**Kick-off: small robotic lawn mower**

We make components for garden-tool brands. We now want a finished product to fill our own lines: a robotic lawn mower for small gardens, sold by retailers under their own names. Each retailer must get its own colours without new tools. Plan for 30,000 a year.

**Work.** Lawns up to 250 m², inside a boundary wire, with slopes up to 30%. Cut 160 mm wide, cutter speed 3,500 rpm. The owner sets the cutting height by hand, from 25 mm or lower to 55 mm or higher, in steps of 5 mm or less, and changes worn cutting edges with a household screwdriver. The mower must turn away from trees and walls unharmed.

**Power.** 18 V battery, 30 W mean draw, one hour a charge. It must use our existing dock, which has two level rods, 6 mm thick and 74 mm apart. They reach 40 mm into the nose, with undersides 119 ± 2 mm above the ground, and supply 1.5 A at up to 21 V. Allow 10 mm of sideways error on arrival.

**Limits.** No more than 500 x 410 x 240 mm and 9.5 kg, so that one person can carry it and it fits a shelf carton. It lives outdoors and gets hosed down: IP25. The top must bear 200 N from a hand or knee.

**Safety.** IEC 60335-2-107. The cutter stops within 2 s when the mower is lifted or the stop control is pressed, and a failed sensor must read as "stop". Cutting edges stay at least 90 mm inside either flank.

**Cost.** €150 works cost with battery, without dock.

**Means.** We have presses, multi-slides, cold headers, lathes, machining centres, die casting, plastics and rubber moulding, extrusion, powder metal, tube bending, heat treatment, plating, painting and board assembly. Motors, cells, bearings, seals and fasteners come from catalogue suppliers.

The designer's answer:

### What the slope and the hose ask for

I take the mower at 8.2 kg, or 80 N. On a 30% slope (16.7°) gravity pulls back with 80 x 0.287 = 23 N. Grass adds perhaps 15% of the weight, 12 N. On 156 mm wheels that is 35 N x 0.078 m = 2.7 N m, or 1.4 N m for each of two driven wheels.

The hose and the retailers' colours pull against each other. If the coloured skin also kept the water out, every colour change would open the seal. So I use two skins: a sealed box for motors, battery and electronics, and a separate shell over it. The two coloured flanks are separate mouldings, each held by three screws. This costs an extra large moulding.

### Two driven wheels, two casters

Two driven rear wheels steer by their difference in speed, and two casters carry the nose. Driving all four wheels would improve the grip, but it adds two gear motors of about 0.42 kg each and doubles one of the dearest bought items. The €150 decides against it.

A single central caster also loses. To pass the blade circle with the gap that a pair has, it would have to stand about 35 mm further forward, taking the length to about 485 mm of the 500, and the mower would stand on three points. With casters 100 mm either side of the centreline, a roller's sweep passes 23 mm from the blade circle.

The cutter's axis lies 124 mm ahead of the drive axle. The gear motors lie end to end across the tub, each 110.5 mm long, and leave 24 mm between them. The battery stands in a well behind them.

### A cutter that gives way

A rigid steel bar, 160 x 30 x 2 mm, weighs 75 g and holds about 11 J at 3,500 rpm. A swinging blade of 35 x 18 x 0.6 mm weighs about 2.4 g and holds 0.7 J, and it folds back when it hits something. I use three, on pivots 57 mm from the axis. The tips reach 23 mm further, which gives the 160 mm cut. Each blade hangs on one cross-head screw.

A 57 mm brushless motor turns the disc directly: 0.14 N m at 3,500 rpm is 51 W. A belt would add a bearing pair and a wear part for nothing. The motor is screwed to a 3 mm aluminium plate, which carries its heat into the disc's draught.

### Changing height without moving the nose

Raising the whole body on its wheels would move the charging contacts, and the dock allows only ± 2 mm. So only the cutter moves. A drum turns through 96° and lifts the motor's cup by 42 mm on three helical ridges. It clicks every 8°, or 3.5 mm.

That helix climbs at about 30° and would run back. The drum therefore stands on a cone leaning 30° from upright, which doubles the force on the seat. It locks from a friction coefficient of 0.16, where a flat seat would need about 0.24. A leaf spring gives the clicks. A motor for the height would add a drive and a sensor, which the cost aim rules out.

A rubber bellows closes the gap round the moving motor. It displaces about 0.37 l over the travel, and that air passes two membrane vents in the rear floor.

### From gearbox to grass

Each wheel has a 36 mm planetary gear motor rated 3 N m, 4.5 N m peak, against the 1.4 N m needed. At 45 rpm the mower does 0.37 m/s.

A 688 bearing in a moulded mount carries each wheel, 24 mm inboard of the tyre's middle. That overhang still tilts the shaft with 30 x 24 = 720 N mm, which the gearbox's own output bearing has to hold; to be tested. At 30 N a wheel, the 8 mm shaft sees 30 x 24 / 50 = 14 MPa. The brief's 200 N over one wheel makes it 110 MPa, or 135 MPa with the 45 MPa of shear from peak torque. Its 420 steel yields at about 345 MPa even annealed, which leaves room for kerbs. A metal hexagon spreads the torque into the plastic wheel.

### Stop, lift and bump

The stop button is a see-saw outside the sealed box. At rest it holds a magnet over each of two Hall switches, which sit under 1.8 mm of wall, so the button needs no opening in the housing. Pressing lifts both magnets away. A lost magnet or wire looks the same as a press.

Each caster can drop 10 mm. Its spring pushes with 2.6 N (0.197 N/mm x 13.4 mm), far less than the caster carries on the ground: about 14 N on the level, and 8 N nose-up on a 30% slope. When the nose is lifted, a magnet on the stem leaves its Hall switch. A lift by the tail alone is left to a tilt sensor on the main board, not in the model yet. As it must ignore a 16.7° slope, the drive wheels can rise about 65 mm (226 x 0.287) from level ground before it trips, and about 124 mm (226 x 0.55) from nose-up on that slope.

A floating shell with bump sensors would be more sensitive, but it needs mounts, sensors and leads. To hold the cost I screw the shell down and read bumps from the wheel motors' current. Neither this nor the tilt sensor protects a child well enough. The shell must float after all, with wider gaps to keys, stop button and chassis, and sense both a bump and a lift by the tail, with sensors that fail to "stop". At the tail it must reach below the chassis's edge, which a hand now meets first.

### Plastics, and the few metals

At 30,000 a year, moulds pay for themselves and large pieces can carry many functions. The chassis is one moulding in glass-filled polypropylene with main walls of 4 mm, and side cores form the motor seats. Cast aluminium at 2.5 mm would weigh half as much again for each square metre. On body parts of an estimated 3.6 kg that adds 1.8 kg and breaks the 9.5 kg limit.

The outer shell is ASA, which stands sunlight unpainted. The disc and caster forks are glass-filled nylon, for toughness. Drum and caster sockets are acetal, since they slide. Metal stays where load or wear calls for it: stamped blades, headed stems and axles, sintered wheel hubs, and a turned disc hub.

### Keeping the box shut

A silicone channel sits on the chassis rim. Fourteen screws squeeze its ridge by 1 mm; at 1.3 N/mm round about 1,220 mm, that is some 113 N a screw. Lip seals close the wheel shafts, and O-rings close the motor mounts, caster towers and height knob. Leads into the battery well and the nose pass through slit grommets, so harnesses go in with their plugs on.

### Building and servicing it

Vents, grommets, main switch, casters and drives go into the chassis first, then the height drum with its cup, the bellows, and the blade motor from below. Contacts and boards follow, then the seal and upper housing, knob and stop button. The wheels go on before the finished shell, which drops into funnels and is held by four screws from below. Rollers, guard, disc, blades and battery come last.

Blades and battery are reached from underneath. A wheel bearing is bonded to its motor shaft, so the two are replaced together.

### Check against the brief

- **Cut and cutter speed:** met, 160 mm and 3,500 rpm.
- **Height:** met, 20 to 62 mm in 3.5 mm steps, against 25 to 55 mm in 5 mm steps. Raising takes an estimated 1.1 to 1.7 N m at a 54 mm knob, which is stiff; to be tested.
- **Blade change:** met, one cross-head screw each. Its thread carries a dry locking patch, since a forgotten drop of thread lock could let a blade fly off. The patch is good for one use, so each set of spare blades comes with new screws, and the manual forbids using the old ones again.
- **30% slope:** torque met. Grip counts as missed until pull tests show otherwise, and is the weakest point. With the centre of mass at an estimated 81 mm ahead of the axle and 112 mm up, holding the mower nose-down needs a friction coefficient of 0.61, and starting to back uphill from there 35 / 38 = 0.92. Wet grass may not give even the first. There is no parking brake, only gear friction and shorted windings. The tyres need sharper lugs, and the drive wheels more weight, to be settled by pull tests on wet grass. With the power off, each gear motor must hold 23 x 0.078 / 2 = 0.9 N m by friction and cogging, or 1.04 N m if the mower came to the full 9.5 kg. I order it to hold 1.1 N m, which is 11 mN m at its rotor, and to be measured on samples; the 24 mm between the motors leave no room for brakes.
- **250 m²:** to be tested. The gross rate is 0.37 x 0.16 x 3,600 = 213 m² an hour, and overlapping paths will need several charges. Coils on the front board are to sense the boundary wire; they aren't drawn yet, and have to be tried on a loop.
- **One hour:** 18 V x 2 Ah = 36 Wh covers 30 W for 1.2 h; the mean draw is to be tested.
- **Dock:** met on size. The contacts stand 122.6 mm high, so the rods press them down by 1.6 to 5.6 mm. They are 24 mm wide, which covers 10 mm of error. Charging, at 1.5 A and up to 5 x 4.2 = 21 V, is to be tested.
- **Size and mass:** size met, 450 x 372 x 212 mm against 500 x 410 x 240 mm; the 8.2 kg is assumed, and to be weighed.
- **Blade setback:** met, about 100 mm against 90 mm: 181 mm from the centreline to a flank's lower edge beside the disc, less 81 mm to a blade's corner.
- **IP25, the 2 s stop and 200 N on top:** to be tested. For a lift by the tail alone the stop is missed, until the shell senses it.
- **Failed sensor:** a lost magnet or wire reads as "stop". A Hall switch stuck closed isn't shown to: the button has two to compare, but each caster only one, and needs a second.
- **Safety standard:** missed with the fixed shell, which senses neither a child in the way nor a lift by the tail in time. The floating shell's mounts, travel, gaps and sensors have to be worked out.
- **Obstacles:** to be tested; soft bumps may go unnoticed, which the floating shell must cure.
- **Retailers' colours:** met, by moulding the flanks in another colour.
- **€150:** not costed. Two drives, hand-set height and large mouldings serve it; the floating shell adds to it. All pieces have to be priced before release.

The model that follows still has the fixed shell, the present tyres and balance, and a single lift sensor at each caster. These points hold up its release.

design.py (build123d, millimetres) builds the pieces and their assembly, and ends with product, the parts list, where each made piece names the folder of its shop programs. Its other words: bodies: what moves as one, the first standing still; joins: how the copies of a body hold; joints: a tree, each at 0 in the pose drawn; holds_by: the pair that keeps a setting, or hand, or load; lifted: off the floor for this move; stops: copies that meet at the end of a range; couples: gears, screws, belts and cables; rolls: how it runs on the floor; springs: their two ends; cables: drawn only; order: each copy with the way it comes from, and how far; show: about six seconds of the product at work; along: threaded on before the wire is fixed; slings: cloth or cord fast to two bodies; bends: pressed aside as the other moves; yearly: how many are made in a year; spec: the ratings, loads, sizes and flows of such a product; turn: leaves its place by turning; lead: screwed in along its way; drives: what moves each axis. Part 1 of 4:

FILE: design.py
"""Robotic lawn mower, 160 mm cut. x forward, y left, z up; the origin lies on the lawn under the drive axle."""
import math

from build123d import *


# ---- Moulding
DRAFT, LEAST_DRAFT, SHUT_OFF = 1.0, 0.6, 5.0  # the last where steel shuts on steel
HULL, WALL, SKIN = 4.0, 3.5, 3.0  # walls of the chassis, of what else carries or takes knocks, and of small pieces
HULL_R, WALL_R, SKIN_R, RIB_R = HULL / 2, WALL / 2, SKIN / 2, 1.2  # fillets in the inside corners of such walls; at the roots of ribs, and where more would leave a lump
ROOM_R, CREASE_R = 3, 12  # least corner radius in the outline of a room, and behind the creases of a flank's top
SHARP, RUN_OUT = 25, 0.03  # corners that turn by more degrees are filleted; the share of its radius by which a root's fillet sinks into the floor
BOSS_D, PILOT_D, CLEAR_D, PILOT_DEPTH = 7.5, 2.8, 3.9, 12  # for 3.5 mm thread-forming screws
POST_D, POST_PILOT_D, POST_CLEAR_D = 6.5, 2.3, 3.2  # for 2.9 mm screws
BOARD_T = 1.6
M4_PITCH, M4_BLANK_D = 0.7, 3.55

# ---- Axes
AXLE_Z = 78
DISC_X = 124
CASTER_X, CASTER_Y, CASTER_TRAIL = 250, 100, 24
CASTER_TURNS = (3, -5)
CASTER_DROP = 10
CUT_HEIGHT, CUT_TRAVEL = 62, 42  # highest setting, and the way down to 20
SIDES = (1, -1)


def symmetric(half):
    """A whole outline from its left half, which runs from the front to the rear."""
    return half + [(x, -y, *r) for x, y, *r in reversed(half) if y]


def both(*places):
    """Each place on the left, and its twin on the right."""
    return [(x, s * y) for x, y in places for s in (SIDES if y else (1,))]


def polar(r, angle, x=0.0, y=0.0):
    return x + r * math.cos(math.radians(angle)), y + r * math.sin(math.radians(angle))


# ---- Chassis; outlines are (x, y, corner radius)
FLOOR_Z, ROOF_Z, RIM_Z = 51, 108, 133  # rear floor, roof of the cutting room, sealed rim
DECK_Z = ROOF_Z + HULL
TUB_Y, TUB_FRONT_X, TUB_REAR_X = 122, 290, -92
TUB_PLAN = symmetric([(TUB_FRONT_X, TUB_Y, 25), (TUB_REAR_X + 6, TUB_Y, 5), (TUB_REAR_X, 110, 10)])
LABEL_X, LABEL_W, LABEL_DEPTH = -80, 136, 0.5  # a sunk field along the floor's rear edge
TUB_SIDE = [(-120, FLOOR_Z), (41, FLOOR_Z, 15), (42.5, 125), (-120, 125)]
SCALLOP_R = 97  # the rear floor gives way to the guard
RIM_T = 2.8
DECK_PLAN = symmetric([(326, 76, 6), (313, 98), (310, 133, 4), (250, 140), (222, 163), (78, 167.5, 4), (78, 133, 4), (-102, 133, 4), (-110, 45, 20)])
SKIRT_PLAN = [(60, 117), (99, 117), (108, 122), (245, 125), (245, 162), (60, 168)]
SKIRT_SIDE = [(91, 42, 4), (250, 63), (250, 125), (73, 125), (89, 82, 80)]
SKIRT_SLOPE = (SKIRT_SIDE[1][1] - SKIRT_SIDE[0][1]) / (SKIRT_SIDE[1][0] - SKIRT_SIDE[0][0])
WINDOW_XS, WINDOW_Y, WINDOW_SIZE = (121, 147, 173), 138, (12.5, 16.5)
SKIRT_RIB_XS, SKIRT_RIB_T, SKIRT_PAD_Y, SKIRT_PAD_D = (119.5, 171), 3.2, 142, 5.5  # behind the outer windows
SKIRT_TIP_X = 200  # where the skirt's room runs into its narrow end
WEB_SIDE, WEB_T = [(30, 66), (91, 43), (100, 44), (100, 120), (30, 120)], 4.1  # from the rear tub to each skirt
ARCH_R, ARCH_Z, ARCH_END_X = 68, 61, 298
ARCH_WINDOW = (235, 145, 8, 4.5)  # middle and size
NOSE_PLAN = symmetric([(340, 76), (304, 76), (272, 38, 4)])
NOSE_SIDE = [(260, 70), (281, 70), (318, 88), (329, 125), (329, 145), (260, 145)]
CHEEK_PLAN, CHEEK_Z = [(303, 70), (306.5, 70), (312, 98), (309, 131), (305.5, 131), (308.5, 98)], 68
TOOTH_COUNT, TOOTH_PITCH = 6, 21.5
TOOTH_SIDE = [(280, 71.5), (292, 67), (317, 67, 1), (317.5, 89.5)]
FIN_YS, FIN_T = (75.5, 90, 104.5), 2.2
FIN_SIDE = [(-13, 53), (-11, 26, 1.5), (39, 32, 13), (40, 64), (30, 56), (22, 53)]
WING_PLAN, WING_Z = [(-101.5, 114), (-98, 114), (-95.5, 131), (-99, 131)], 62
WELL_X, WELL_SIZE, WELL_R, WELL_TOP_Z = -42, (40, 164), 4, 123  # the battery well
RECESS_Z, WELL_LIP_Z = 53.5, 52.4
LID_SCREWS = both((WELL_X, 90.5), (WELL_X - 30, 0), (WELL_X + 30, 0))
SEAT_Y, SEAT_BACK_Y, SEAT_HALF, SEAT_PITCH = 122.5, 109, 26, 39  # the gear motor's seat in the side wall
SEAT_Z, SEAT_PILOT_DEPTH = AXLE_Z + 1.5, 13.5
DECK_SCREWS = both((64, 128.5), (-65, 128.5), (197, 128.5), (278, 127), (TUB_FRONT_X + 6.5, 81), (TUB_REAR_X - 6.5, 65), (TUB_REAR_X - 6.5, 0))
NOSE_SCREW = (299, 0)
HOUSING_SCREWS = DECK_SCREWS + [NOSE_SCREW]
ARCH_SCREWS, ARCH_BOSS_Z = both((247, 158)), 119
TAIL_SCREWS, TAIL_BOSS_Z = both((-102, 26)), 150
ARCH_FOOT_D, TAIL_FOOT_D, FUNNEL_H, FUNNEL_FLARE = 9.5, 7, 8, 7  # the shell's feet, and the funnels that guide them
SHELL_FEET = ((ARCH_SCREWS, ARCH_BOSS_Z, ARCH_FOOT_D), (TAIL_SCREWS, TAIL_BOSS_Z, TAIL_FOOT_D))
VENTS, VENT_D = both((-82, 72)), 4
VENT_SEATS, VENT_SEAT_D, VENT_Z = both((-77.5, 73)), 22, RECESS_Z + HULL  # level with the step over the lid's recess
MEMBRANE_D, MEMBRANE_OPEN_D, MEMBRANE_T = 18, 14, 0.3  # they pass the air that the boot displaces when the height is set
NOSE_DRAINS, NOSE_DRAIN_D = both((293.3, 21.5)), 3.5
SWITCH_Y, SWITCH_Z, SWITCH_HOLE_D, SWITCH_FLAT = -94, 88, 20.2, 9.1  # main switch
SWITCH_FLANGE_D, SWITCH_GASKET_T, SWITCH_GASKET_SQUEEZE = 25, 1, 0.25
WELL_GROMMET_D, NOSE_GROMMET_D, LEAD_D, LEAD_GRIP = 20, 12, 2, 0.3  # each hole passes the plug of its leads
WELL_GROMMET, NOSE_GROMMET_Z, NOSE_GROMMET_Y = (-47, -66), 119.5, -12.5
COLLAR_R, COLLAR_Z, COLLAR_BOSS_R, COLLAR_BOSS_ANGLES = 54.5, 125, 68, (0, 125, 235)
GUIDE_Z = 93  # foot of the motor cup's guide
TOWER_R, TOWER_Z, TOWER_PITCH, TOWER_GROOVE_DEPTH = 13, 135.5, 36, 1.15
RIB_T, RIB_H, RIB_ANGLES = 2.4, 9, (150, 180, 210, 270, 330)  # ribs on the deck
DECK_RIBS = ((210, 0, RIB_T, 241), (236, 0, RIB_T, 122), (223, 0, 60, RIB_T), (223, 30, 28, RIB_T), (223, 60, 28, RIB_T), (126, 92, 168, RIB_T), *[(x, 106, RIB_T, 29) for x in (76, 124, 172)])  # middle and size
WELL_RIB_YS, WELL_RIB_T = (18, 40, 62), 2.8  # they tie the battery well to the rear wall
CONTACT_X, CONTACT_Y, CONTACT_PITCH, CONTACT_Z, CONTACT_PILOT_DEPTH, MOUTH_Z = 299, 37, 32, 96, 11, 131

# ---- Boards
MAIN_BOARD_X, MAIN_BOARD_Z, MAIN_BOARD_SIZE = 9, 137, (90, 170)
MAIN_PLUGS = {"battery": (-18, -78), "charger": (-38, -52), "right motor": (21, -78), "left motor": (-21, 78), "blade motor": (21, 78), "boundary": (39, -12),
              "left lift": (39, 25), "right lift": (39, -25), "keys": (-39, 19)}
KEY_PLUG_NETS = ("+3V3", "GND", "STOP1", "STOP2", "KEY1", "KEY2", "KEY3", "KEY4", "LAMP1", "LAMP2", "LAMP3")
MAIN_BOARD_HOLES = both((-39, 78), (39, 78), (-39, 0), (39, 0))
FRONT_BOARD_X, FRONT_BOARD_Z, FRONT_BOARD_SIZE, FRONT_BOARD_TAB = 273, 123, (16, 176), (12, 36)
FRONT_BOARD_HOLES = both((0, 83), (-5, 24))
KEY_BOARD_X, KEY_BOARD_Z, KEY_BOARD_SIZE, KEY_BOARD_TAB = 22, 183.4, (62, 64), (18, 44)
KEY_BOARD_HOLES = both((25, 27), (-21, 27))
LIFT_BOARD_SIZE, LIFT_BOARD_SHIFT = (60, 15), -7
FRONT_PLUG, KEY_PLUG, LIFT_PLUG = (-9, 0), (-21, 0), (-31, 0)


def hall_plug(motor):
    """The plug of a motor's sensors stands inboard of that of its windings."""
    x, y = MAIN_PLUGS[motor]
    return x - math.copysign(14.2 if motor == "blade motor" else 12.3, x), y


# ---- Upper housing and shell; their tops are turned about one axis far under the lawn, and heights are those at the apex.
CROWN_X, CROWN_Z = 66, -420
SEAL_T, SEAL_SQUEEZE, SEAL_LIP, SEAL_RIDGE_W, SEAL_RIDGE_DRAFT = 5.5, 1, 1.8, 6, 33
FLANGE_Z = RIM_Z + SEAL_T - SEAL_SQUEEZE
HOUSING_APEX, HOUSING_INSET = 188, 4.3
HOUSING_RIBS, HOUSING_RIB_H = ((76, 78, 320, RIB_T), (195, 0, RIB_T, 229), (235, 0, RIB_T, 229)), 8  # middle and size
EAR_W, GUSSET_H = 15, 6
TURRET_PLAN, TURRET_Z = symmetric([(57, 36, 4), (-14, 36, 4)]), 193.5
HOOD_SIZE, HOOD_Z, HOOD_T = (28, 98), 188.6, 1.8  # over the stop button's Hall switches
DIAL_R, DIAL_Z, DIAL_TERRACE_R, SLEEVE_Z = 46, 180, 56, 188.5  # the knob's well, which drains forward
COVER_APEX, COVER_Y, COVER_NOSE_Y, COVER_FOOT_Z, COVER_FLARE = 200, 138, 100, 113, 0.8
COVER_SECTION = [(84, COVER_APEX, 150), (96, 198.5), (103, 195.5), (COVER_Y + 4, 193.7), (176, 186), (200, 181)]
COVER_PLAN = symmetric([(336, 0, 600), (332, COVER_NOSE_Y, 3), (306, COVER_NOSE_Y + 1, 3), (298, COVER_Y, 16), (-30, COVER_Y, 200), (-100, 127, 6), (-118, 0, 500)])
COVER_SEAM_X = 311
COVER_CORNER = [(90, 90), (107, 90), (126, 170), (90, 170)]  # from the front: what stays of the wall behind each flank; it ends at its full thickness, and leans for the mould
COVER_RIB, COVER_RIB_GAP = (110, 78, 240, 1.8), 0.6  # middle and size of a rib, and its gap to the housing
PLINTH_APEX = 209
PLINTH_FOOT, PLINTH_HEAD = (symmetric([(58, 74, 2), (-78, 68, 12)]), 180), (symmetric([(57, 48, 2), (-60, 48, 7)]), 213)
FLANK_SCREW_XS, FLANK_SCREW_Y, TONGUE_APEX, TONGUE_SIZE, TONGUE_T, TONGUE_ROOT_R = (-10, 105, 220), 127.5, 178, (16, 12), 2.4, 0.9
FLANK_FOOT = ([(314, 90), (304, 182, 40), (200, 186.5, 300), (-10, 186.5, 200), (-70, 180, 10), (-102, 122), (-104, 90)], 50)
FLANK_HEAD = ([(345, 90), (337, 170, 38), (200, 175.5, 300), (-10, 175.5, 200), (-68, 169, 10), (-97, 122), (-99, 90)], 200)
FLANK_EDGE = [(-120, 158), (-62, 163, 30), (-15, 151), (120, 121, 8), (200, 55, 4), (245, 62), (360, 72)]
FLANK_RETURN_X, SHUT_GAP = 79, 0.4
FLAP_PLAN, FLAP_APEX = symmetric([(203, 0, 150), (198, 52, 6), (59, 53, 2), (59, 24), (76, 16, 3)]), 208
FLAP_PIVOT_X, FLAP_PIVOT_APEX, TRUNNION_D, TRUNNION_L, FLAP_SWING = 191, 202.8, 5, 6, 131
FLAP_SLOT_PLAN = symmetric([(206.5, 0, 150), (201.5, 53, 2), (180, 53, 2)])  # it leaves a seat under all of the trim's wall, which stops the open flap
FLAP_MAGNETS, FLAP_MAGNET_SIZE, FLAP_MAGNET_Z = both((70, 38)), (6, 3), COVER_APEX + 2.6  # 0.2 over a steel screw head, about 3 N each
SCOOP_PLAN, SCOOP_DEPTH, FLAP_LIP_W = symmetric([(78, 14, 4), (60, 21, 4)]), 1.2, 22  # for the finger that lifts the flap
TRIM_PLAN, TRIM_APEX, TRIM_FRONT = symmetric([(243, 0, 220), (234, 69, 14), (85, 73, 3), (88, 54, 1), (202, 53.2, 3), (207, 0, 150)]), 207, (208, 243)
TRIM_PEGS = both((105, 62), (216, 45))
KEY_PANEL_PLAN, KEY_PANEL_APEX = symmetric([(56, 32, 4), (10, 38, 3)]), 211
KEY_SWITCH_H, COVER_GATE_X, COVER_GATE_D, KEY_PANEL_PEGS = 2.5, 52, 4.2, both((16, 30))
KEYS, KEY_D, START_KEY, START_KEY_SIZE = both((22, 18), (22, 0)), 8, (43, 0), (8, 30)
LAMPS, LAMP_D = both((32.5, 18), (32.5, 0)), 3
STOP_PLAN, STOP_APEX = symmetric([(-17, 43, 5), (-61, 49, 6)]), 214
STOP_PIVOT_X, STOP_PIVOT_APEX, STOP_BAR_D, STOP_FORK_Y, STOP_SWING = -6, 200.8, 5, 33.5, 6.5  # the button is a see-saw, hinged under the cover
STOP_ARM_W, STOP_ARM_T, STOP_KEEPERS = 6.6, 2.4, both((0, 15))
STOP_STEMS, STOP_SEAT_Z, STOP_PEG_Z = both((-47, 24)), 180, 188
STOP_MAGNETS, STOP_MAGNET_Z, STOP_MAGNET_SIZE = both((38, 40)), HOOD_Z + 0.9, (3, 2)  # south pole down
SPRING_D, SPRING_WIRE, SPRING_FITTED, SPRING_FREE = 11, 0.7, 18, 23

# ---- Drive
WHEEL_Y, WHEEL_W, TREAD_R, RIM_R = 135, 34, 71, 66.5
LUG_COUNT, LUG_H, LUG_START = 12, 7, 14
LUG_PLAN = [(-15, 0.5), (-9.5, 0.5), (-4, 13), (4, 13), (9.5, 0.5), (15, 0.5), (5.5, 25), (-5.5, 25)]  # across, and from the tread's edge
WHEEL_KEYS, SPOKES = 6, 12
WHEEL_DISH_R, WHEEL_DISH = 65, 1.5  # the inner face lies back
WHEEL_COVER_R, WHEEL_COVER_H, WHEEL_COVER_LINE_R, WHEEL_COVER_FIELD_R = 69.5, 9, 65, 23
BEAD_R, BEAD_Z, BEAD_H, TAB_X, TAB_W, TAB_END_Z = 63.15, 23, 0.8, 40, 12, 19.5  # the rim's bead, and the cover's four tabs
HUB_AF, HUB_L, HUB_Y = 17, 14, 141
GEAR_D, GEAR_L, CAN_L, ENCODER_L, GEAR_PILOT_D, GEAR_PILOT_H, GEAR_PCD = 36, 39.5, 57, 14, 22, 2.5, 28
SHAFT_D, SHAFT_FLAT = 8, 7
WHEEL_SHAFT_D = SHAFT_D - 0.03  # a slip fit in the 688 bearing, so that no pressing force goes through the gears
MOUNT_SIZE, MOUNT_T, MOUNT_DEPTH, MOUNT_GROOVE_DEPTH = (56, 58), 4, 8.5, 1.55
BEARING_D, BEARING_W, BEARING_Z, LIP_SEAL_Z, LIP_SEAL_W = 16, 5, 3, 9, 5  # 688 and its seal, from the gearbox's face

# ---- Cutter
BLADE_COUNT, BLADE_R, BLADE_START, BLADE_HANG = 3, 57, -97, 82
BLADE_L, BLADE_W, BLADE_T, BLADE_TIP, BLADE_HOLE_D, BLADE_BEVEL = 35, 18, 0.6, 23, 5.8, 20
SHOULDER_D, SHOULDER_H, BLADE_HEAD_D, BLADE_HEAD_H, BLADE_THREAD_L = 5.5, 1, 10, 2.4, 8
DISC_R, DISC_SEAT_Z, DISC_T = 65, CUT_HEIGHT + SHOULDER_H, 3
INSERT_D, INSERT_HOLE_D, INSERT_L, INSERT_RELIEF = 6.3, 5.6, 8, 1.5  # over the knurl, and the moulded hole; melted in from above, flush with the blade's seat
DISC_UNDERSIDE = [(6.05, 70), (17, 70), (17.2, 67.5), (19.5, 67.5), (25, 70.5), (46, 67), (62, 67), (62.3, 65), (DISC_R, 65)]
PLATE_D, PLATE_T, PLATE_SCREW_R, PLATE_START, PLATE_HOLE_D = 33, 2, 9.5, -37, 4.5
DISC_HUB_D, DISC_HUB_Z, DISC_HUB_H, NECK_D, NECK_H, SPIGOT_D, SPIGOT_H, HUB_CHAMFER = 30, 73, 10, 14, 4, 12, 2.5, 0.5
GUARD_R, GUARD_Z = 90, 84
GUARD_LIP_PLAN = symmetric([(62, 85), (38, 84, 40), (0, 92, 70), (-36, 83, 60), (-60, 64)])
GUARD_LIP_SIDE = [(-41.4, 88), (-40, 65, 2), (0, 67), (30, 73), (58, 77, 2), (58.7, 88)]
MOTOR_PLATE_D, MOTOR_PLATE_T, MOTOR_PLATE_Z = 81, 3, GUARD_Z + WALL
CUTTER_Z = MOTOR_PLATE_Z + MOTOR_PLATE_T
CUP_SCREW_R, CUP_SPIGOT_D, GUARD_SCREW_ANGLES, PLATE_SCREW_ANGLES = 33.5, 6.4, (60, 180, 300), (0, 120, 240)
BOOT_RS, BOOT_T, BOOT_FOLD_R, BOOT_FLANKS, BOOT_FLOOR_T, BOOT_SQUEEZE, BOOT_GRIP = (45, 62), 1.2, 1.3, 5, 2, 0.5, 0.3
BOOT_BEAD_R, BOOT_BEAD, BOOT_RING_R, BOOT_SCREW_R, BOOT_SCREWS = 67, (1.8, 3), 80, 75.5, 6
CUP_R, CUP_Z, CUP_TOP_Z, CUP_FLANGE_R, CUP_FLANGE_T = 38, CUTTER_Z + BOOT_FLOOR_T - BOOT_SQUEEZE, 158.5, 45, 4
CUP_RIB_R, CUP_RIB_W, CUP_RIB_ANGLES = 40.2, 3, (60, 180, 300)
CUTTER_D, CUTTER_L, CUTTER_PCD, CUTTER_PILOT_D = 57, 55, 38, 25  # blade motor
STARTS, DRUM_TURN, RIDGE_R, RIDGE_T, RIDGE_SPAN, RIDGE_PLAY = 3, 96, 41.4, 3.5, 116, 0.4  # the drum's helix
RISE = CUT_TRAVEL / DRUM_TURN  # mm a degree
DRUM_BORE_R, DRUM_R, DRUM_RIB_R, DRUM_RIBS, DRUM_FLANGE_R, DRUM_TOP_Z = 45.3, 48.7, 50.3, 45, 54, 170
DRUM_Z, DRUM_FLANGE_T, DRUM_EAR_H, DRUM_SHUT_OFF, STOP_LUG_ANGLE, STOP_LUG_W = DECK_Z + 0.5, 5, 11, 3, 14, 6
CONE_ANGLE, CONE_H = 30, 3  # the drum's seat: its friction locks the helix against the cutter's weight from a coefficient of 0.16
CAP_R, CAP_SCREW_R, CAP_SCREW_ANGLES, CAP_VENT_R, CAP_VENT_D = 51.5, 48.6, (48, 162, 276), 28, 14
CABLE_NOTCH_ANGLE, CABLE_NOTCH, CAP_TONGUE, CABLE_SEAL_SQUEEZE = 132, (12, 9), 1, 0.6
CABLE_SEAL_GROOVE, CABLE_SEAL_LIP = (-0.8, 3.5), 1.5  # from the drum's bore
MOTOR_LEADS = ((4, -2.4), (2.5, 2.8))  # windings and encoder: diameter, and place side by side
CAP_HEX_AF, CAP_HEX_R, CAP_HEX_Z, KNOB_R, KNOB_Z, KNOB_H, KNOB_STEM_D, KNOB_FLUTES = 18, 2, 182, 27, DIAL_Z + 1, 16.5, 25, 12
KNOB_RING_CORD, KNOB_RING_SQUEEZE, KNOB_RING_SEAT = 2.5, 0.5, 3.2
DETENT_T, DETENT_W, DETENT_BEND_R, DETENT_LIFT = 0.6, 10, 2.5, 3.5
DETENT_R, DETENT_KNEE_R, DETENT_APEX, DETENT_ANGLE = 53.6, 52.6, (-1.2, 48.2), 28  # its root and knee, the point of its nose, and where that lies
DETENT_FLANKS = (55, 30)  # steep against lowering, shallow for raising
DETENT_HEEL = 18  # its foot runs on so far past the screw, between two ribs that keep it from turning

# ---- Casters
ROLLER_R, ROLLER_END_R, ROLLER_W, ROLLER_AXLE_D = 33, 21, 40, 6
FORK_W, FORK_LEG_T, FORK_Z, FORK_BOSS_Z = 53, 5.5, 89, 91
FORK_SIDE = [(-17, FORK_Z, 2), (-17, 80), (16, 26.5, 6), (35, 26.5, 2), (36, 46), (14, 78), (13, FORK_Z, 2)]
FORK_BROW_R = 20
STEM_D, STEM_Z, STEM_HEAD_D, STEM_HEAD_H, STEM_EDGE_R, STEM_TOP_Z = 8, 78, 12, 2.5, 0.4, 131
SOCKET_D, SOCKET_TOP_Z, SOCKET_SCREW_Y, SOCKET_LAND_R = 15, 118, 31, 48
SOCKET_PLAN = symmetric([(25, 0, 20), (0, 45, 7), (-19, 13), (-33, 13, 1.5)])
DROP_SPRING_D, DROP_SPRING_WIRE, DROP_SPRING_FREE, STEM_CLIP_T = 12, 0.6, 20, 0.9
LIFT_MAGNET_SIZE = (5, 3)  # north pole up

# ---- Battery and its lid
PACK_SIZE, PACK_Y, PAD_T, PAD_SIZE, PAD_R = (37, 102, 66.5), 29.5, 4, (28, 30), 2
PACK_STOP_SIZE, PACK_STOP_Z = (10.5, 3.2), 62
LID_T, LID_LIP_H, GASKET_T = SKIN, 8, 2


# ---- Shapes that many pieces use
SIDE = Plane(origin=(0, 0, 0), x_dir=(1, 0, 0), z_dir=(0, -1, 0))  # outlines in x and z
END = Plane.YZ  # outlines in y and z


def slope(angle):
    return math.tan(math.radians(angle))


def contour(points, grow=0.0, z=0.0, least=0.0):
    """A closed outline through (x, y, corner radius), moved outward by grow; every corner has the least radius or more."""
    corners = [Vector(p[0], p[1], z) for p in points]
    ways = [(b - a).normalized() for a, b in zip(corners, corners[1:] + corners[:1])]
    hand = math.copysign(1, sum(a.cross(b).Z for a, b in zip(corners, corners[1:] + corners[:1])))
    ends, edges = [], []
    for point, corner, before, after in zip(points, corners, ways[-1:] + ways, ways):
        turn = math.atan2(before.cross(after).Z, before.dot(after))
        mean = before + after
        tip = corner + Vector(mean.Y, -mean.X).normalized() * (hand * grow / math.cos(turn / 2))
        r = max(point[2] + grow * hand * math.copysign(1, turn), 0.3, least) if len(point) > 2 and point[2] else least
        if not r:
            ends.append((tip, None, tip))
            continue
        leg = r * abs(math.tan(turn / 2))
        ends.append((tip - before * leg, tip + (after - before).normalized() * (r / math.cos(turn / 2) - r), tip + after * leg))
    for (start, middle, end), following in zip(ends, ends[1:] + ends[:1]):
        edges += [Edge.make_three_point_arc(start, middle, end)] if middle is not None else []
        edges.append(Edge.make_line(end, following[0]))
    return Wire(edges)


def prism(points, z0, z1, grow=0.0, draft=DRAFT, on=Plane.XY, least=0.0):
    """The outline at z0, drawn to z1 and narrowing by the draft on its way."""
    if not draft:
        return Solid.extrude(on * Face(contour(points, grow, z0, least)), on.z_dir * (z1 - z0))
    return Solid.make_loft([on * contour(points, grow, z0, least), on * contour(points, grow - abs(z1 - z0) * slope(draft), z1, least)], ruled=True)


def across(points, y0, y1, grow=0.0, draft=0.0, least=0.0):
    """A side view, drawn from y0 to y1."""
    return prism(points, -y0, -y1, grow, draft, SIDE, least)


def blend(foot, head, grow=0.0, least=0.0):
    """A body between two outlines, each with its height."""
    return Solid.make_loft([contour(points, grow, z, least) for points, z in (foot, head)], ruled=True)


def oblong(x, y, length, width, r=0.0):
    return [(x + a * length / 2, y + b * width / 2, r) for a, b in ((1, 1), (-1, 1), (-1, -1), (1, -1))]


def hexagon(af, r=0.0):
    return [(*polar(af / math.sqrt(3), 60 * k), r) for k in range(6)]


def block(x0, x1, y0, y1, z0, z1):
    return Solid.make_box(abs(x1 - x0), abs(y1 - y0), abs(z1 - z0), Plane((min(x0, x1), min(y0, y1), min(z0, z1))))


def peg(x, y, z0, z1, d, draft=LEAST_DRAFT, on=Plane.XY):
    """A round boss or core pin of diameter d at z0, narrowing toward z1."""
    base = Plane(on.from_local_coords((x, y, z0)), on.x_dir, on.z_dir * math.copysign(1, z1 - z0))
    return Solid.make_cone(d / 2, d / 2 - abs(z1 - z0) * slope(draft), abs(z1 - z0), base) if draft else Solid.make_cylinder(d / 2, abs(z1 - z0), base)


def pin(x, y, z0, z1, d, on=Plane.XY):
    return peg(x, y, z0, z1, d, 0, on)


def pilot(x, y, z0, way):
    """The cored hole for a 3.5 mm thread-forming screw that enters at z0."""
    return peg(x, y, z0 - way * 0.01, z0 + way * PILOT_DEPTH, PILOT_D + 0.1)


def turned(profile, x=0.0, y=0.0, start=0.0, angle=360.0):
    """A section of (radius, z, corner radius), turned about an upright axis."""
    return Solid.revolve(SIDE * Face(contour(profile)), angle, Axis.Z).rotate(Axis.Z, start).translate((x, y, 0))


def ring(r0, r1, z0, z1, x=0.0, y=0.0, draft=LEAST_DRAFT, start=0.0, angle=360.0):
    """A round wall that thins from z0 to z1."""
    lean = abs(z1 - z0) * slope(draft)
    return turned([(r0, z0), (r1, z0), (r1 - lean, z1), (r0 + lean, z1)], x, y, start, angle)


def around(shape, angles, x=0.0, y=0.0):
    return [shape.rotate(Axis.Z, angle).translate((x, y, 0)) for angle in angles]


def evenly(count, start=0.0):
    return [start + 360 * k / count for k in range(count)]


def pair(*shapes):
    """Shapes on the left, and their mirror images on the right."""
    return [twin for shape in shapes for twin in (shape, shape.mirror(Plane.XZ))]


def one(shapes):
    """What a boolean left, as one shape."""
    solids = shapes.solids()
    return solids[0] if len(solids) == 1 else Compound(solids)


def union(first, *others):
    return one(first.fuse(*others))


def common(first, *others):
    for other in others:
        first = one(first.intersect(other))
    return first


def less(first, *others):
    return one(first.cut(*others))


def sharp_edges(shape, inside=False):
    """The edges at which a shape's faces meet in an outside corner, or else in an inside one."""
    sides = {}
    for face in shape.faces():
        for edge in face.edges():
            sides.setdefault(edge, []).append((edge, face.normal_at(edge.position_at(0.5))))
    turns = {edge: math.atan2(a.cross(b).dot(edge.tangent_at(0.5)), a.dot(b)) for (edge, a), (_, b) in (two for two in sides.values() if len(two) == 2)}
    return [edge for edge, turn in turns.items() if math.degrees(-turn if inside else turn) > SHARP]


def rounded(room, r, where):
    """A room, with fillets in those of its corners whose middle lies where it is asked."""
    return one(Compound([part.fillet(r, [edge for edge in sharp_edges(part) if where(edge.position_at(0.5))]) for part in room.solids()]))


def coved(shape, r, where=lambda middle: True):
    """A body with fillets in its inside corners."""
    return one(shape.fillet(r, [edge for edge in sharp_edges(shape, True) if where(edge.position_at(0.5))]))


def rooted(wall, z, way, r, where=lambda middle: True):
    """A wall that grows up (way 1) or down (-1) from a floor at z, with a fillet at its root, which runs out just inside that floor."""
    level = z - way * r * RUN_OUT
    whole = coved(union(wall, block(-400, 400, -400, 400, level, level - way * 20)), r, lambda middle: abs(middle.Z - level) < 0.001 and where(middle))
    return less(whole, block(-410, 410, -410, 410, (z + level) / 2, level - way * 200))


def crown(section, grow=0.0, least=0.0):
    """All that lies under the arched top: an apex height, or the left half of a section as (y, apex height, corner radius)."""
    half = section if isinstance(section, list) else [(200, section)]
    points = [(half[-1][0], 0), *reversed(half), *[(-y, *rest) for y, *rest in half], (-half[-1][0], 0)]
    axis = Axis((CROWN_X, 0, CROWN_Z), (0, 1, 0))
    return Solid.revolve((END * Face(contour(points, grow, CROWN_X, least))).rotate(axis, -28), 64, axis)


def crown_z(x, apex):
    return CROWN_Z + math.sqrt((apex - CROWN_Z) ** 2 - (x - CROWN_X) ** 2)


def helical(section, first, last, z):
    """A section of (radius, height), swept up the drum's helix between two angles; at angle 0 it stands at z."""
    angles = [first + (last - first) * k / 10 for k in range(11)]
    return Solid.make_loft([(SIDE * contour(section)).rotate(Axis.Z, angle).translate((0, 0, z + RISE * angle)) for angle in angles])


# ---- Chassis
def lid_shape(z0, z1, grow, draft):
    """The outline of the battery lid, with an ear at each screw."""
    ears = [prism([(0, -11), (13, 0, 6), (0, 11)], z0, z1, grow, draft).translate((-4.5, 0, 0)).rotate(Axis.Z, math.degrees(math.atan2(y, x - WELL_X))).translate((x, y, 0)) for x, y in LID_SCREWS]
    return union(prism(oblong(WELL_X, 0, *WELL_SIZE, WELL_R), z0, z1, 6.5 + grow, draft), *ears)


def well(grow):
    """Its front wall is thinner, and so clears the gear motors."""
    ease = grow / HULL
    return prism(oblong(WELL_X - ease / 2, 0, WELL_SIZE[0] - ease, WELL_SIZE[1], WELL_R), FLOOR_Z - 2, WELL_TOP_Z + grow, 0.5 + grow, LEAST_DRAFT)


def rear_tub(inset):
    body = common(prism(TUB_PLAN, DECK_Z + 2 * bool(inset), 40, -inset, least=ROOM_R * bool(inset)), across(TUB_SIDE, -140, 140, -inset))
    return less(body, peg(DISC_X, 0, 40, 125, 2 * (SCALLOP_R + inset) + 2, DRAFT))


def skirt_blank(inset):
    least = ROOM_R * bool(inset)
    return common(prism(SKIRT_PLAN, DECK_Z + 2 * bool(inset), 35, -inset, least=least), across(SKIRT_SIDE, TUB_Y + 0.7 if inset else 100, 180, -inset, least=least))


def skirt(inset):
    return less(skirt_blank(inset), peg(CASTER_X, CASTER_Y, 35, 125, 2 * (ARCH_R + inset) + 1, LEAST_DRAFT))


def nose(inset):
    """Its walls are thinner, since rim, teeth and bosses meet on them."""
    wall, least = inset * SKIN / HULL, ROOM_R * bool(inset)
    return common(prism(NOSE_PLAN, DECK_Z + 2 * bool(inset), 60, 2 * slope(4) * bool(inset) - wall, 4, least=least), across(NOSE_SIDE, -90, 90, -wall, least=least))


def skirt_z(x):
    return SKIRT_SIDE[0][1] + (x - SKIRT_SIDE[0][0]) * SKIRT_SLOPE


def skirt_windows(rise=0.05):
    """Three windows in the left skirt, which rise so far past the top of its floor."""
    under = across([(80, 30), (200, 30), (200, skirt_z(200) + HULL + rise), (80, skirt_z(80) + HULL + rise)], 120, 160)
    return [common(prism(oblong(x, WINDOW_Y, *WINDOW_SIZE), skirt_z(x) - 2, skirt_z(x) + 8, draft=3), under) for x in WINDOW_XS]


def skirt_rib(x):
    return prism(oblong(x, 144, SKIRT_RIB_T, 50), skirt_z(x), DECK_Z + 3, draft=LEAST_DRAFT)


def arch_window():
    return prism(oblong(*ARCH_WINDOW), ROOF_Z - 1, DECK_Z + 0.1, draft=3)


def switch_hole(x0, x1):
    """Its flat keeps the switch from turning."""
    return less(pin(SWITCH_Y, SWITCH_Z, x0, x1, SWITCH_HOLE_D, END), block(x0, x1, SWITCH_Y - 9, SWITCH_Y + 9, 70, SWITCH_Z - SWITCH_FLAT))


def cone_r(z):
    """The radius of the drum's seat."""
    return DRUM_FLANGE_R - (DRUM_Z + CONE_H - z) * slope(CONE_ANGLE)


def seat_pocket():
    """The pocket in the left wall in which the gear motor's seat stands."""
    return across(oblong(0, SEAT_Z, 2 * SEAT_HALF, 2 * SEAT_HALF, 5), SEAT_Y + 2, SEAT_BACK_Y, draft=DRAFT)


def seat_screws():
    return [(x, AXLE_Z + z) for x, z, _ in oblong(0, 0, SEAT_PITCH, SEAT_PITCH)]


def motor_seats(inset):
    """The walls round the pockets of the gear motors' seats."""
    seat = prism(oblong(0, SEAT_BACK_Y + 15, 2 * SEAT_HALF - 0.8, 30, 1), FLOOR_Z - 5, ROOF_Z + inset, inset + 0.3, LEAST_DRAFT)
    return pair(common(seat, across(oblong(0, SEAT_Z - 20, 2 * SEAT_HALF + 3, 2 * SEAT_HALF + 40, 6), 100, 150, inset, least=ROOM_R)))


def lid_step(inset):
    """The floor steps up behind the recess of the battery lid."""
    return lid_shape(FLOOR_Z - 1, RECESS_Z + inset, inset + 0.5, 3)


def rim_wall():
    """The rim of the sealed room, which runs on down through the nose."""
    return less(prism(TUB_PLAN, RIM_Z, 66, 0.4, -LEAST_DRAFT), prism(TUB_PLAN, RIM_Z + 1, 65, 0.4 - RIM_T, LEAST_DRAFT))


def chassis_rooms():
    """The rooms that open upward, with fillets on their floors and in their corners."""
    def under_deck(middle):
        return middle.Z < DECK_Z

    x0, x1 = TUB_REAR_X, WELL_X - WELL_SIZE[0] / 2 - HULL / 2
    ribs = pair(*[prism(oblong((x0 + x1) / 2, y, x1 - x0, WELL_RIB_T), FLOOR_Z + HULL - 0.5, ROOF_Z, draft=LEAST_DRAFT) for y in WELL_RIB_YS])
    tub = rounded(less(rounded(rear_tub(HULL), HULL_R, under_deck), *motor_seats(HULL)), RIB_R, under_deck)
    tub = less(tub, lid_step(HULL), *ribs)
    side = less(skirt(HULL), block(SKIRT_TIP_X, 300, 100, 200, 30, 130), *[skirt_rib(x) for x in SKIRT_RIB_XS])
    side = rounded(side, RIB_R, lambda p: under_deck(p) and p.X < SKIRT_TIP_X - 0.1)
    tip = common(skirt(HULL - 1), prism(oblong(SKIRT_TIP_X + 3.5, 160, 15, 30), DECK_Z + 1, 50, draft=2.4))  # the skirt's room ends blunt at the arch
    return [tub, *pair(side, tip), rounded(less(nose(HULL), rim_wall()), RIB_R, under_deck)]


def hull_walls():
    """All that hangs under the deck, with fillets at its roots: rear tub, webs, skirts, the arches round the casters, nose, cheeks and wings."""
    caster, deck = (CASTER_X, CASTER_Y), prism(DECK_PLAN, 0, DECK_Z, -0.1, 0)
    web = common(prism(TUB_PLAN, DECK_Z, 40), prism(oblong(66, TUB_Y + 10, 56, 2 * (10 + WEB_T)), DECK_Z, 40, draft=LEAST_DRAFT), across(WEB_SIDE, 100, 140))
    tub = rooted(coved(union(rear_tub(0), *pair(web)), HULL_R + 0.5), ROOF_Z, -1, HULL_R)
    side = rooted(skirt_blank(0), ROOF_Z, -1, RIB_R, lambda p: p.Y < TUB_Y + 5)  # smaller, since the rim stands on the same spot
    side = coved(union(side, common(web, block(50, 100, 100, 130, 47, ROOF_Z + 0.01))), RIB_R, lambda p: p.X < 95 and p.Y > TUB_Y - 2 and 60 < p.Z < 100)
    arch = common(peg(*caster, ROOF_Z + 0.5, ARCH_Z, 2 * ARCH_R + 7.4), prism(oblong(ARCH_END_X - 42, 170, 84, 50), DECK_Z, 50))
    top = ROOF_Z + HULL_R * RUN_OUT
    wheel_room = turned([(0, 35), (ARCH_R + 0.5, 35), (ARCH_R + 0.5 - (top - 35) * slope(LEAST_DRAFT), top, HULL_R), (0, top)], *caster)
    side = less(union(side, arch), wheel_room)
    fins = [rooted(prism(plan, ROOF_Z + 0.5, z, draft=LEAST_DRAFT), ROOF_Z, -1, WALL_R) for plan, z in ((CHEEK_PLAN, CHEEK_Z), (WING_PLAN, WING_Z))]
    return [tub, *pair(side, *[common(fin, deck) for fin in fins]), common(rooted(nose(0), ROOF_Z, -1, SKIN_R), deck)]


def shell_screw_wells(grow):
    """The sunk seats of the four screws that hold the shell from below."""
    return [peg(x, y, ROOF_Z - 1, top - HULL + grow, 8.4 + 2 * grow) for places, top, _ in SHELL_FEET for x, y in places]


def boot_screws():
    return [polar(BOOT_SCREW_R, angle, DISC_X) for angle in evenly(BOOT_SCREWS, 30)]


def socket_screws():
    return [(CASTER_X, s * CASTER_Y + t * SOCKET_SCREW_Y) for s in SIDES for t in SIDES]


def tower_screws():
    return both(*[(CASTER_X + s * TOWER_PITCH / 2, CASTER_Y) for s in SIDES])


def contact_screws():
    return both(*[(CONTACT_X, CONTACT_Y + s * CONTACT_PITCH / 2) for s in SIDES])


def collar_screws():
    return [polar(COLLAR_BOSS_R, angle, DISC_X) for angle in COLLAR_BOSS_ANGLES]


def shifted(x, holes):
    return [(x + u, v) for u, v in holes]


def cup_way(z0, z1):
    """The opening in which the motor cup slides, with a groove for each of its ribs."""
    groove = prism(oblong(CUP_R, 0, 2 * (CUP_RIB_R + 0.9 - CUP_R), CUP_RIB_W + 0.9), z1, z0, draft=LEAST_DRAFT)
    return union(peg(DISC_X, 0, z1, z0, 2 * CUP_R + 2.2), *around(groove, CUP_RIB_ANGLES, DISC_X))

def make_chassis():
    caster = (CASTER_X, CASTER_Y)
    with BuildPart() as chassis:
        # Hull: the deck, and the walls under it
        add(prism(DECK_PLAN, ROOF_Z, DECK_Z, draft=0))
        add(pair(common(pin(*caster, ROOF_Z, DECK_Z, 2 * ARCH_R + 8), block(150, ARCH_END_X + 4, 100, 200, 50, 120))))
        add(hull_walls())
        # Skid fins under the motors, the comb on the nose, and the rims round the caster sockets
        add(pair(*[common(prism(oblong(15, y, 70, FIN_T + 0.4), 66, 20, draft=LEAST_DRAFT), across(FIN_SIDE, y - 3, y + 3)) for y in FIN_YS]))
        ys = [(k + 0.5) * TOOTH_PITCH for k in range(TOOTH_COUNT // 2)]
        add(pair(*[common(prism(oblong(300, y, 60, 2.8), 92, 60, draft=LEAST_DRAFT), across(TOOTH_SIDE, y - 3, y + 3), prism(NOSE_PLAN, 100, 60, -HULL / 2, 4)) for y in ys]))
        add(pair(prism(oblong(0, 109.5, MOUNT_SIZE[0], 23, 1), FLOOR_Z + 6, FLOOR_Z - 1.5)))
        land = common(peg(0, 0, ROOF_Z + 0.5, ROOF_Z - 0.8, 2 * SOCKET_LAND_R, 30), block(-40, 40, -60, 60, 100, 120))
        border = less(union(prism(SOCKET_PLAN, ROOF_Z + 0.5, ROOF_Z - 4, 2.4), land), prism(SOCKET_PLAN, ROOF_Z - 5, ROOF_Z + 1, 0.5))
        add(pair(border.translate((*caster, 0))))
        # Rim of the sealed room; the rooms, with the battery well and the skirts' windows and ribs
        add(rooted(rim_wall(), DECK_Z, 1, RIB_R))
        add(chassis_rooms(), mode=Mode.SUBTRACT)
        add(rooted(rounded(well(HULL), ROOM_R, lambda p: p.Z > WELL_TOP_Z), RECESS_Z + HULL, 1, HULL_R))
        add(pair(*skirt_windows(HULL_R), arch_window()), mode=Mode.SUBTRACT)
        ribs = [union(common(skirt_rib(x), block(100, 200, WINDOW_Y - 9, WINDOW_Y + 9, 30, 70)), peg(x, SKIRT_PAD_Y, skirt_z(x), DECK_Z, SKIRT_PAD_D)) for x in SKIRT_RIB_XS]
        add(pair(*[less(common(rib, skirt(HULL / 2)), *skirt_windows()) for rib in ribs]))
        # Battery well: recess for the lid, lip for the gasket, a boss for each screw
        add(lid_shape(FLOOR_Z - 3, RECESS_Z, 0.6, 3), mode=Mode.SUBTRACT)
        add(prism(oblong(WELL_X, 0, *WELL_SIZE, WELL_R), RECESS_Z + 0.5, WELL_LIP_Z, 3.3, 3))
        add([peg(x, y, RECESS_Z + 0.5, z, BOSS_D) for x, y in LID_SCREWS for z in (FLOOR_Z, FLOOR_Z + PILOT_DEPTH + 2)])
        add([rounded(well(0), HULL_R, lambda p: p.Z > WELL_TOP_Z - 1), pin(*WELL_GROMMET, WELL_TOP_Z - 1, WELL_TOP_Z + HULL + 1, WELL_GROMMET_D), *[pilot(x, y, FLOOR_Z, 1) for x, y in LID_SCREWS]], mode=Mode.SUBTRACT)
        x, y = (WELL_SIZE[0] - PACK_STOP_SIZE[0]) / 2 + 2, PACK_Y - (PACK_SIZE[1] + PACK_STOP_SIZE[1]) / 2
        add([prism(oblong(WELL_X + s * x, y, *PACK_STOP_SIZE), WELL_TOP_Z + 0.5, PACK_STOP_Z, draft=LEAST_DRAFT) for s in SIDES])  # the pack's end stops
        add([peg(x, y, FLOOR_Z + HULL - 0.5, VENT_Z, VENT_SEAT_D) for x, y in VENT_SEATS])  # a level seat for each membrane, round a chamber over its vent
        add([peg(x, y, VENT_Z + 0.5, FLOOR_Z + HULL, MEMBRANE_OPEN_D) for x, y in VENT_SEATS] + [pin(x, y, FLOOR_Z - 1, VENT_Z + 0.5, VENT_D) for x, y in VENTS], mode=Mode.SUBTRACT)
        add(prism(oblong(LABEL_X - 10, 0, 20, LABEL_W, 1), FLOOR_Z - 0.1, FLOOR_Z + LABEL_DEPTH, draft=10), mode=Mode.SUBTRACT)
        # Seats of the gear motors: a tube and four bosses in a pocket, formed by side cores
        add(pair(seat_pocket()), mode=Mode.SUBTRACT)
        add(pair(peg(0, AXLE_Z, 0.5 - SEAT_BACK_Y, -SEAT_Y, GEAR_D + 8.6, on=SIDE), *[peg(x, z, 0.5 - SEAT_BACK_Y, -SEAT_Y, BOSS_D, on=SIDE) for x, z in seat_screws()]))
        add(pair(motor_bore(), *[pin(x, z, -SEAT_Y - 1, SEAT_PILOT_DEPTH - SEAT_Y, PILOT_D, SIDE) for x, z in seat_screws()]), mode=Mode.SUBTRACT)
        # Collar and conical seat of the height drum, open where the drum's lug runs; guide of the motor cup; ribs
        lug = math.degrees(math.asin(STOP_LUG_W / 2 / COLLAR_R))
        start, span, foot, top = STOP_LUG_ANGLE + DRUM_TURN + lug, 360 - DRUM_TURN - 2 * lug, DECK_Z - 0.5, DRUM_Z + CONE_H - 0.3
        collar = rooted(peg(DISC_X, 0, foot, COLLAR_Z, 2 * COLLAR_R + 6), DECK_Z, 1, SKIN_R)
        add(common(collar, ring(COLLAR_R, COLLAR_R + 10, foot, COLLAR_Z + 1, DISC_X, start=start, angle=span)))
        root, toe = DECK_Z - RIB_R * RUN_OUT, cone_r(DECK_Z) - RIB_R
        add(turned([(toe, root), (toe, foot), (COLLAR_R + 1, foot), (COLLAR_R + 1, top), (cone_r(top), top), (cone_r(root), root, RIB_R)], DISC_X, start=start + 2, angle=span - 4))
        add(rooted(peg(DISC_X, 0, ROOF_Z + 0.5, GUIDE_Z, 2 * CUP_R + 9.5), ROOF_Z, -1, WALL_R))
        add(cup_way(GUIDE_Z - 1, DECK_Z + 1), mode=Mode.SUBTRACT)
        add(around(prism(oblong((COLLAR_R + BOOT_SCREW_R) / 2, 0, BOOT_SCREW_R - COLLAR_R - 3, RIB_T), foot, DECK_Z + RIB_H), RIB_ANGLES, DISC_X))
        add([prism(oblong(*place, *size), foot, DECK_Z + RIB_H) for x, y, *size in DECK_RIBS for place in both((x, y))])
        # Caster towers
        webs = [prism(oblong(CASTER_X + s * (TOWER_R + 1), CASTER_Y, 5, 5.4), DECK_Z - 0.5, TOWER_Z, draft=LEAST_DRAFT) for s in SIDES]
        add(pair(rooted(ring(TOWER_R - SKIN, TOWER_R, DECK_Z - 0.5, TOWER_Z, *caster), DECK_Z, 1, SKIN_R), *webs))
        add(pair(peg(*caster, ROOF_Z - 1, DECK_Z + 1, SOCKET_D + 0.3)), mode=Mode.SUBTRACT)
        # Bosses: (places, foot, top, small screw)
        bosses = [(DECK_SCREWS, DECK_Z, FLANGE_Z, False), (collar_screws(), DECK_Z, COLLAR_Z, False),
                  (tower_screws(), DECK_Z, TOWER_Z, False), (shifted(FRONT_BOARD_X, FRONT_BOARD_HOLES), DECK_Z, FRONT_BOARD_Z, True),
                  ([p for p in shifted(MAIN_BOARD_X, MAIN_BOARD_HOLES) if p[0] > 0], DECK_Z, MAIN_BOARD_Z, True),
                  ([p for p in shifted(MAIN_BOARD_X, MAIN_BOARD_HOLES) if p[0] < 0], WELL_TOP_Z + HULL, MAIN_BOARD_Z, True),
                  ([NOSE_SCREW], 70, FLANGE_Z, False)]
        bosses = [(x, y, foot, top, *((POST_D, POST_PILOT_D) if small else (BOSS_D, PILOT_D))) for places, foot, top, small in bosses for x, y in places]
        posts = [peg(x, y, top, foot - 0.5, d - 0.5, -LEAST_DRAFT) for x, y, foot, top, d, _ in bosses] + [peg(x, y, CONTACT_Z, 70, POST_D - 0.5, -LEAST_DRAFT) for x, y in contact_screws()]
        blind = socket_screws() + boot_screws()
        add([post if post.center().X < TUB_FRONT_X else common(post, across(NOSE_SIDE, -90, 90, -HULL / 2)) for post in posts] + [peg(x, y, DECK_Z - 0.5, ROOF_Z + PILOT_DEPTH + 2, BOSS_D) for x, y in blind]
            + [rooted(peg(x, y, top + FUNNEL_H, DECK_Z - 0.5, d + 5, -LEAST_DRAFT), DECK_Z, 1, RIB_R) for places, top, d in SHELL_FEET for x, y in places])
        add([pin(x, y, top + 1, max(foot, top - 10 * d), d) for x, y, foot, top, _, d in bosses] + [pilot(x, y, ROOF_Z, 1) for x, y in blind] + [nose_boss_core(0)]
            + [pin(x, y, CONTACT_Z + 1, CONTACT_Z - CONTACT_PILOT_DEPTH, POST_PILOT_D) for x, y in contact_screws()]
            + [peg(x, y, top, top + FUNNEL_H + 1, d + 0.5, -FUNNEL_FLARE) for places, top, d in SHELL_FEET for x, y in places]
            + shell_screw_wells(0) + [pin(x, y, ROOF_Z, TAIL_BOSS_Z + 1, CLEAR_D) for x, y in ARCH_SCREWS + TAIL_SCREWS], mode=Mode.SUBTRACT)
        # Holes for the main switch and the charging lead; drains of the nose, outside the rim
        add([pin(x, y, 72, 85, NOSE_DRAIN_D) for x, y in NOSE_DRAINS], mode=Mode.SUBTRACT)
        add([switch_hole(-100, -80), pin(NOSE_GROMMET_Y, NOSE_GROMMET_Z, TUB_FRONT_X - 5, TUB_FRONT_X + 3, NOSE_GROMMET_D, END)], mode=Mode.SUBTRACT)
    return chassis.part


def nose_boss_core(grow):
    # The tall boss in the nose is cored out from below
    return peg(*NOSE_SCREW, 74, FLANGE_Z - 10 * PILOT_D - SKIN + grow, 4 + 2 * grow)


def motor_bore():
    return peg(0, AXLE_Z, -SEAT_Y - 1, 5 - SEAT_BACK_Y, GEAR_D + 0.8, on=SIDE)


def make_main_seal():
    """A channel of 40 Shore A that sits astride the rim; its pointed ridge gives 1 mm under about 1.3 N a mm."""
    middle, back = 0.4 - RIM_T / 2, RIM_Z + SEAL_LIP
    with BuildPart() as seal:
        add(prism(TUB_PLAN, RIM_Z - 4, back, 0.4 + SEAL_LIP, 0))
        add(prism(TUB_PLAN, RIM_Z - 5, back + 1, 0.4 - RIM_T - SEAL_LIP, 0), mode=Mode.SUBTRACT)
        add(less(prism(TUB_PLAN, RIM_Z - 5, RIM_Z, 0.4, 0), prism(TUB_PLAN, RIM_Z - 6, RIM_Z + 1, 0.4 - RIM_T, 0)), mode=Mode.SUBTRACT)
        add(less(*[prism(TUB_PLAN, back, RIM_Z + SEAL_T, middle + s * SEAL_RIDGE_W / 2, s * SEAL_RIDGE_DRAFT) for s in SIDES]))
    return seal.part


# ---- Upper housing: the lid of the sealed room
STOP_PIVOT = (STOP_PIVOT_X, 0, crown_z(STOP_PIVOT_X, STOP_PIVOT_APEX))
HOUSING_TOP_Z = STOP_PIVOT[2] + STOP_BAR_D / 2 + 0.2


def housing_dome(inset):
    """Its shoulder is rounded inside, and by one wall more outside."""
    dome = common(prism(TUB_PLAN, FLANGE_Z - 6 * bool(inset), 200, -HOUSING_INSET - inset, 1.5, least=ROOM_R + WALL - inset), crown(HOUSING_APEX - inset))
    return rounded(dome, WALL_R + WALL - inset, lambda p: p.Z > FLANGE_Z + 1)


def housing_body(inset):
    dial = turned([(0, DIAL_Z - inset), (DIAL_R + inset, DIAL_Z - inset, WALL_R + inset), (DIAL_R + inset + 1, 200), (0, 200)], DISC_X)
    turret = rounded(prism(TURRET_PLAN, 165, TURRET_Z - inset, 0.5 - inset, least=2), SKIN_R, lambda p: p.Z > TURRET_Z - inset - 0.1) if inset else prism(TURRET_PLAN, 165, TURRET_Z, 0.5)
    dome = union(housing_dome(inset), turret) if inset else rooted(coved(union(housing_dome(0), turret), WALL_R), FLANGE_Z + WALL, 1, WALL_R)
    dome = less(union(dome, peg(DISC_X, 0, 165, DIAL_Z - inset, 2 * (DIAL_TERRACE_R - inset) + 1.5, 3)), dial)
    seats = [peg(x, y, 160, z - inset, d - inset * d / 7) for x, y in STOP_STEMS for z, d in ((STOP_SEAT_Z, 14), (STOP_PEG_Z, SPRING_D - 1.9))]  # a seat and a peg for each spring
    hood = prism(oblong(STOP_MAGNETS[0][0], 0, *HOOD_SIZE, 4), 165, HOOD_Z - inset * HOOD_T / WALL, 0.4 - inset)
    return union(dome, hood, *seats)


def housing_ear(x, y):
    """An ear with two gussets, square to the rim. The first two and the last have cheeks astride their bosses, which centre the housing over the drum."""
    gusset = across([(-16, FLANGE_Z), (4, FLANGE_Z), (4, FLANGE_Z + WALL + 0.5), (-11, FLANGE_Z + WALL + GUSSET_H), (-16, FLANGE_Z + WALL + GUSSET_H)], -EAR_W, EAR_W)
    parts = [prism(oblong(-5.5, 0, 20, EAR_W, 1), FLANGE_Z, FLANGE_Z + WALL), *pair(common(gusset, prism(oblong(-6, EAR_W / 2 - 1.5, 19, 2.2), FLANGE_Z + 1, 155)))]
    if (x, y) in (*HOUSING_SCREWS[:2], HOUSING_SCREWS[-1]):
        parts += pair(prism(oblong(0, BOSS_D / 2 + 1.2, 6, 3), FLANGE_Z + 0.5, FLANGE_Z - 2.5, draft=10))
    angle = math.degrees(math.atan2(y - max(25 - TUB_Y, min(y, TUB_Y - 25)), x - max(TUB_REAR_X + 25, min(x, TUB_FRONT_X - 25))))
    return around(union(*parts), [angle], x, y)[0]


def stop_cradle():
    """An open fork for the left end of the stop button's bar."""
    (x, _, z), r = STOP_PIVOT, STOP_BAR_D / 2 + 0.15
    slot = [(x - r + 0.05, z - r + 0.1, r - 0.2), (x + r - 0.05, z - r + 0.1, r - 0.2), (x + r + 0.1, z + 5), (x - r - 0.1, z + 5)]
    return less(prism(oblong(x, STOP_FORK_Y, STOP_BAR_D + 5.5, 3.4, 0.5), TURRET_Z - 0.5, HOUSING_TOP_Z), across(slot, 25, 45))


def make_upper_housing():
    gland = KNOB_STEM_D + 2 * (KNOB_RING_CORD - KNOB_RING_SQUEEZE)
    with BuildPart() as housing:
        add(housing_body(0))
        add([prism(TUB_PLAN, FLANGE_Z, FLANGE_Z + WALL, 3), rooted(prism(TUB_PLAN, FLANGE_Z + 1, FLANGE_Z - 5, -HOUSING_INSET - 0.2, least=ROOM_R + WALL), FLANGE_Z, -1, RIB_R)])  # flange, and a lip inside the seal
        add([housing_ear(x, y) for x, y in HOUSING_SCREWS])
        add(housing_body(WALL), mode=Mode.SUBTRACT)
        ribs = [prism(oblong(*place, *size), 145, 190, -0.5, -LEAST_DRAFT) for x, y, *size in HOUSING_RIBS for place in both((x, y))]
        add([less(common(rib, crown(HOUSING_APEX - 1)), crown(HOUSING_APEX - WALL - HOUSING_RIB_H)) for rib in ribs])
        # Sleeve of the height knob, with the seat of its O-ring, and a tick for each setting
        add([peg(DISC_X, 0, DIAL_Z - 0.5, DRUM_TOP_Z + SKIN + 1, KNOB_STEM_D + 7), rooted(peg(DISC_X, 0, DIAL_Z - 0.5, SLEEVE_Z, gland + 5), DIAL_Z, 1, SKIN_R)])
        add([peg(DISC_X, 0, SLEEVE_Z, DRUM_TOP_Z, KNOB_STEM_D + 0.3), pin(DISC_X, 0, SLEEVE_Z - KNOB_RING_SEAT, SLEEVE_Z + 1, gland)], mode=Mode.SUBTRACT)
        add(around(block(KNOB_R + 3, KNOB_R + 11, -0.6, 0.6, DIAL_Z - 0.5, DIAL_Z + 1), [360 / DRUM_RIBS * k for k in range(DRUM_TURN * DRUM_RIBS // 360 + 1)], DISC_X), mode=Mode.SUBTRACT)
        # Hinge of the stop button, with blind bosses for the washers that keep its bar in; openings of keys and lamps; posts of the key board
        add(pair(stop_cradle()))
        add([peg(x, y, TURRET_Z - 1, z, POST_D) for x, y in STOP_KEEPERS for z in (HOUSING_TOP_Z - 11.5, HOUSING_TOP_Z)])
        add([pin(x, y, HOUSING_TOP_Z - 9.5, HOUSING_TOP_Z + 1, POST_PILOT_D) for x, y in STOP_KEEPERS], mode=Mode.SUBTRACT)
        add(key_shapes(TURRET_Z - WALL - 0.5, TURRET_Z + 1, 0.3, -LEAST_DRAFT), mode=Mode.SUBTRACT)
        posts = shifted(KEY_BOARD_X, KEY_BOARD_HOLES)
        add([peg(x, y, TURRET_Z - 1, z, POST_D) for x, y in posts for z in (KEY_BOARD_Z + BOARD_T, HOUSING_TOP_Z)])
        add([pin(x, y, KEY_BOARD_Z, HOUSING_TOP_Z - SKIN, POST_PILOT_D) for x, y in posts], mode=Mode.SUBTRACT)
        add([pin(x, y, FLANGE_Z - 1, FLANGE_Z + WALL + 1, CLEAR_D) for x, y in HOUSING_SCREWS], mode=Mode.SUBTRACT)
    return housing.part


def key_shapes(z0, z1, grow, draft):
    """Three round keys, the long start key, and a light pipe for each lamp."""
    round_ones = [peg(x, y, z0, z1, d + 2 * grow, draft) for places, d in ((KEYS, KEY_D), (LAMPS, LAMP_D)) for x, y in places]
    return [*round_ones, prism(oblong(*START_KEY, *START_KEY_SIZE, 3), z0, z1, grow, draft)]


def key_funnels():
    """They lead the keys and light pipes into the panel from below."""
    return [shape.translate((0, 0, crown_z(shape.center().X, PLINTH_APEX))) for shape in key_shapes(-0.8, 1.3, 1.1, 25)]
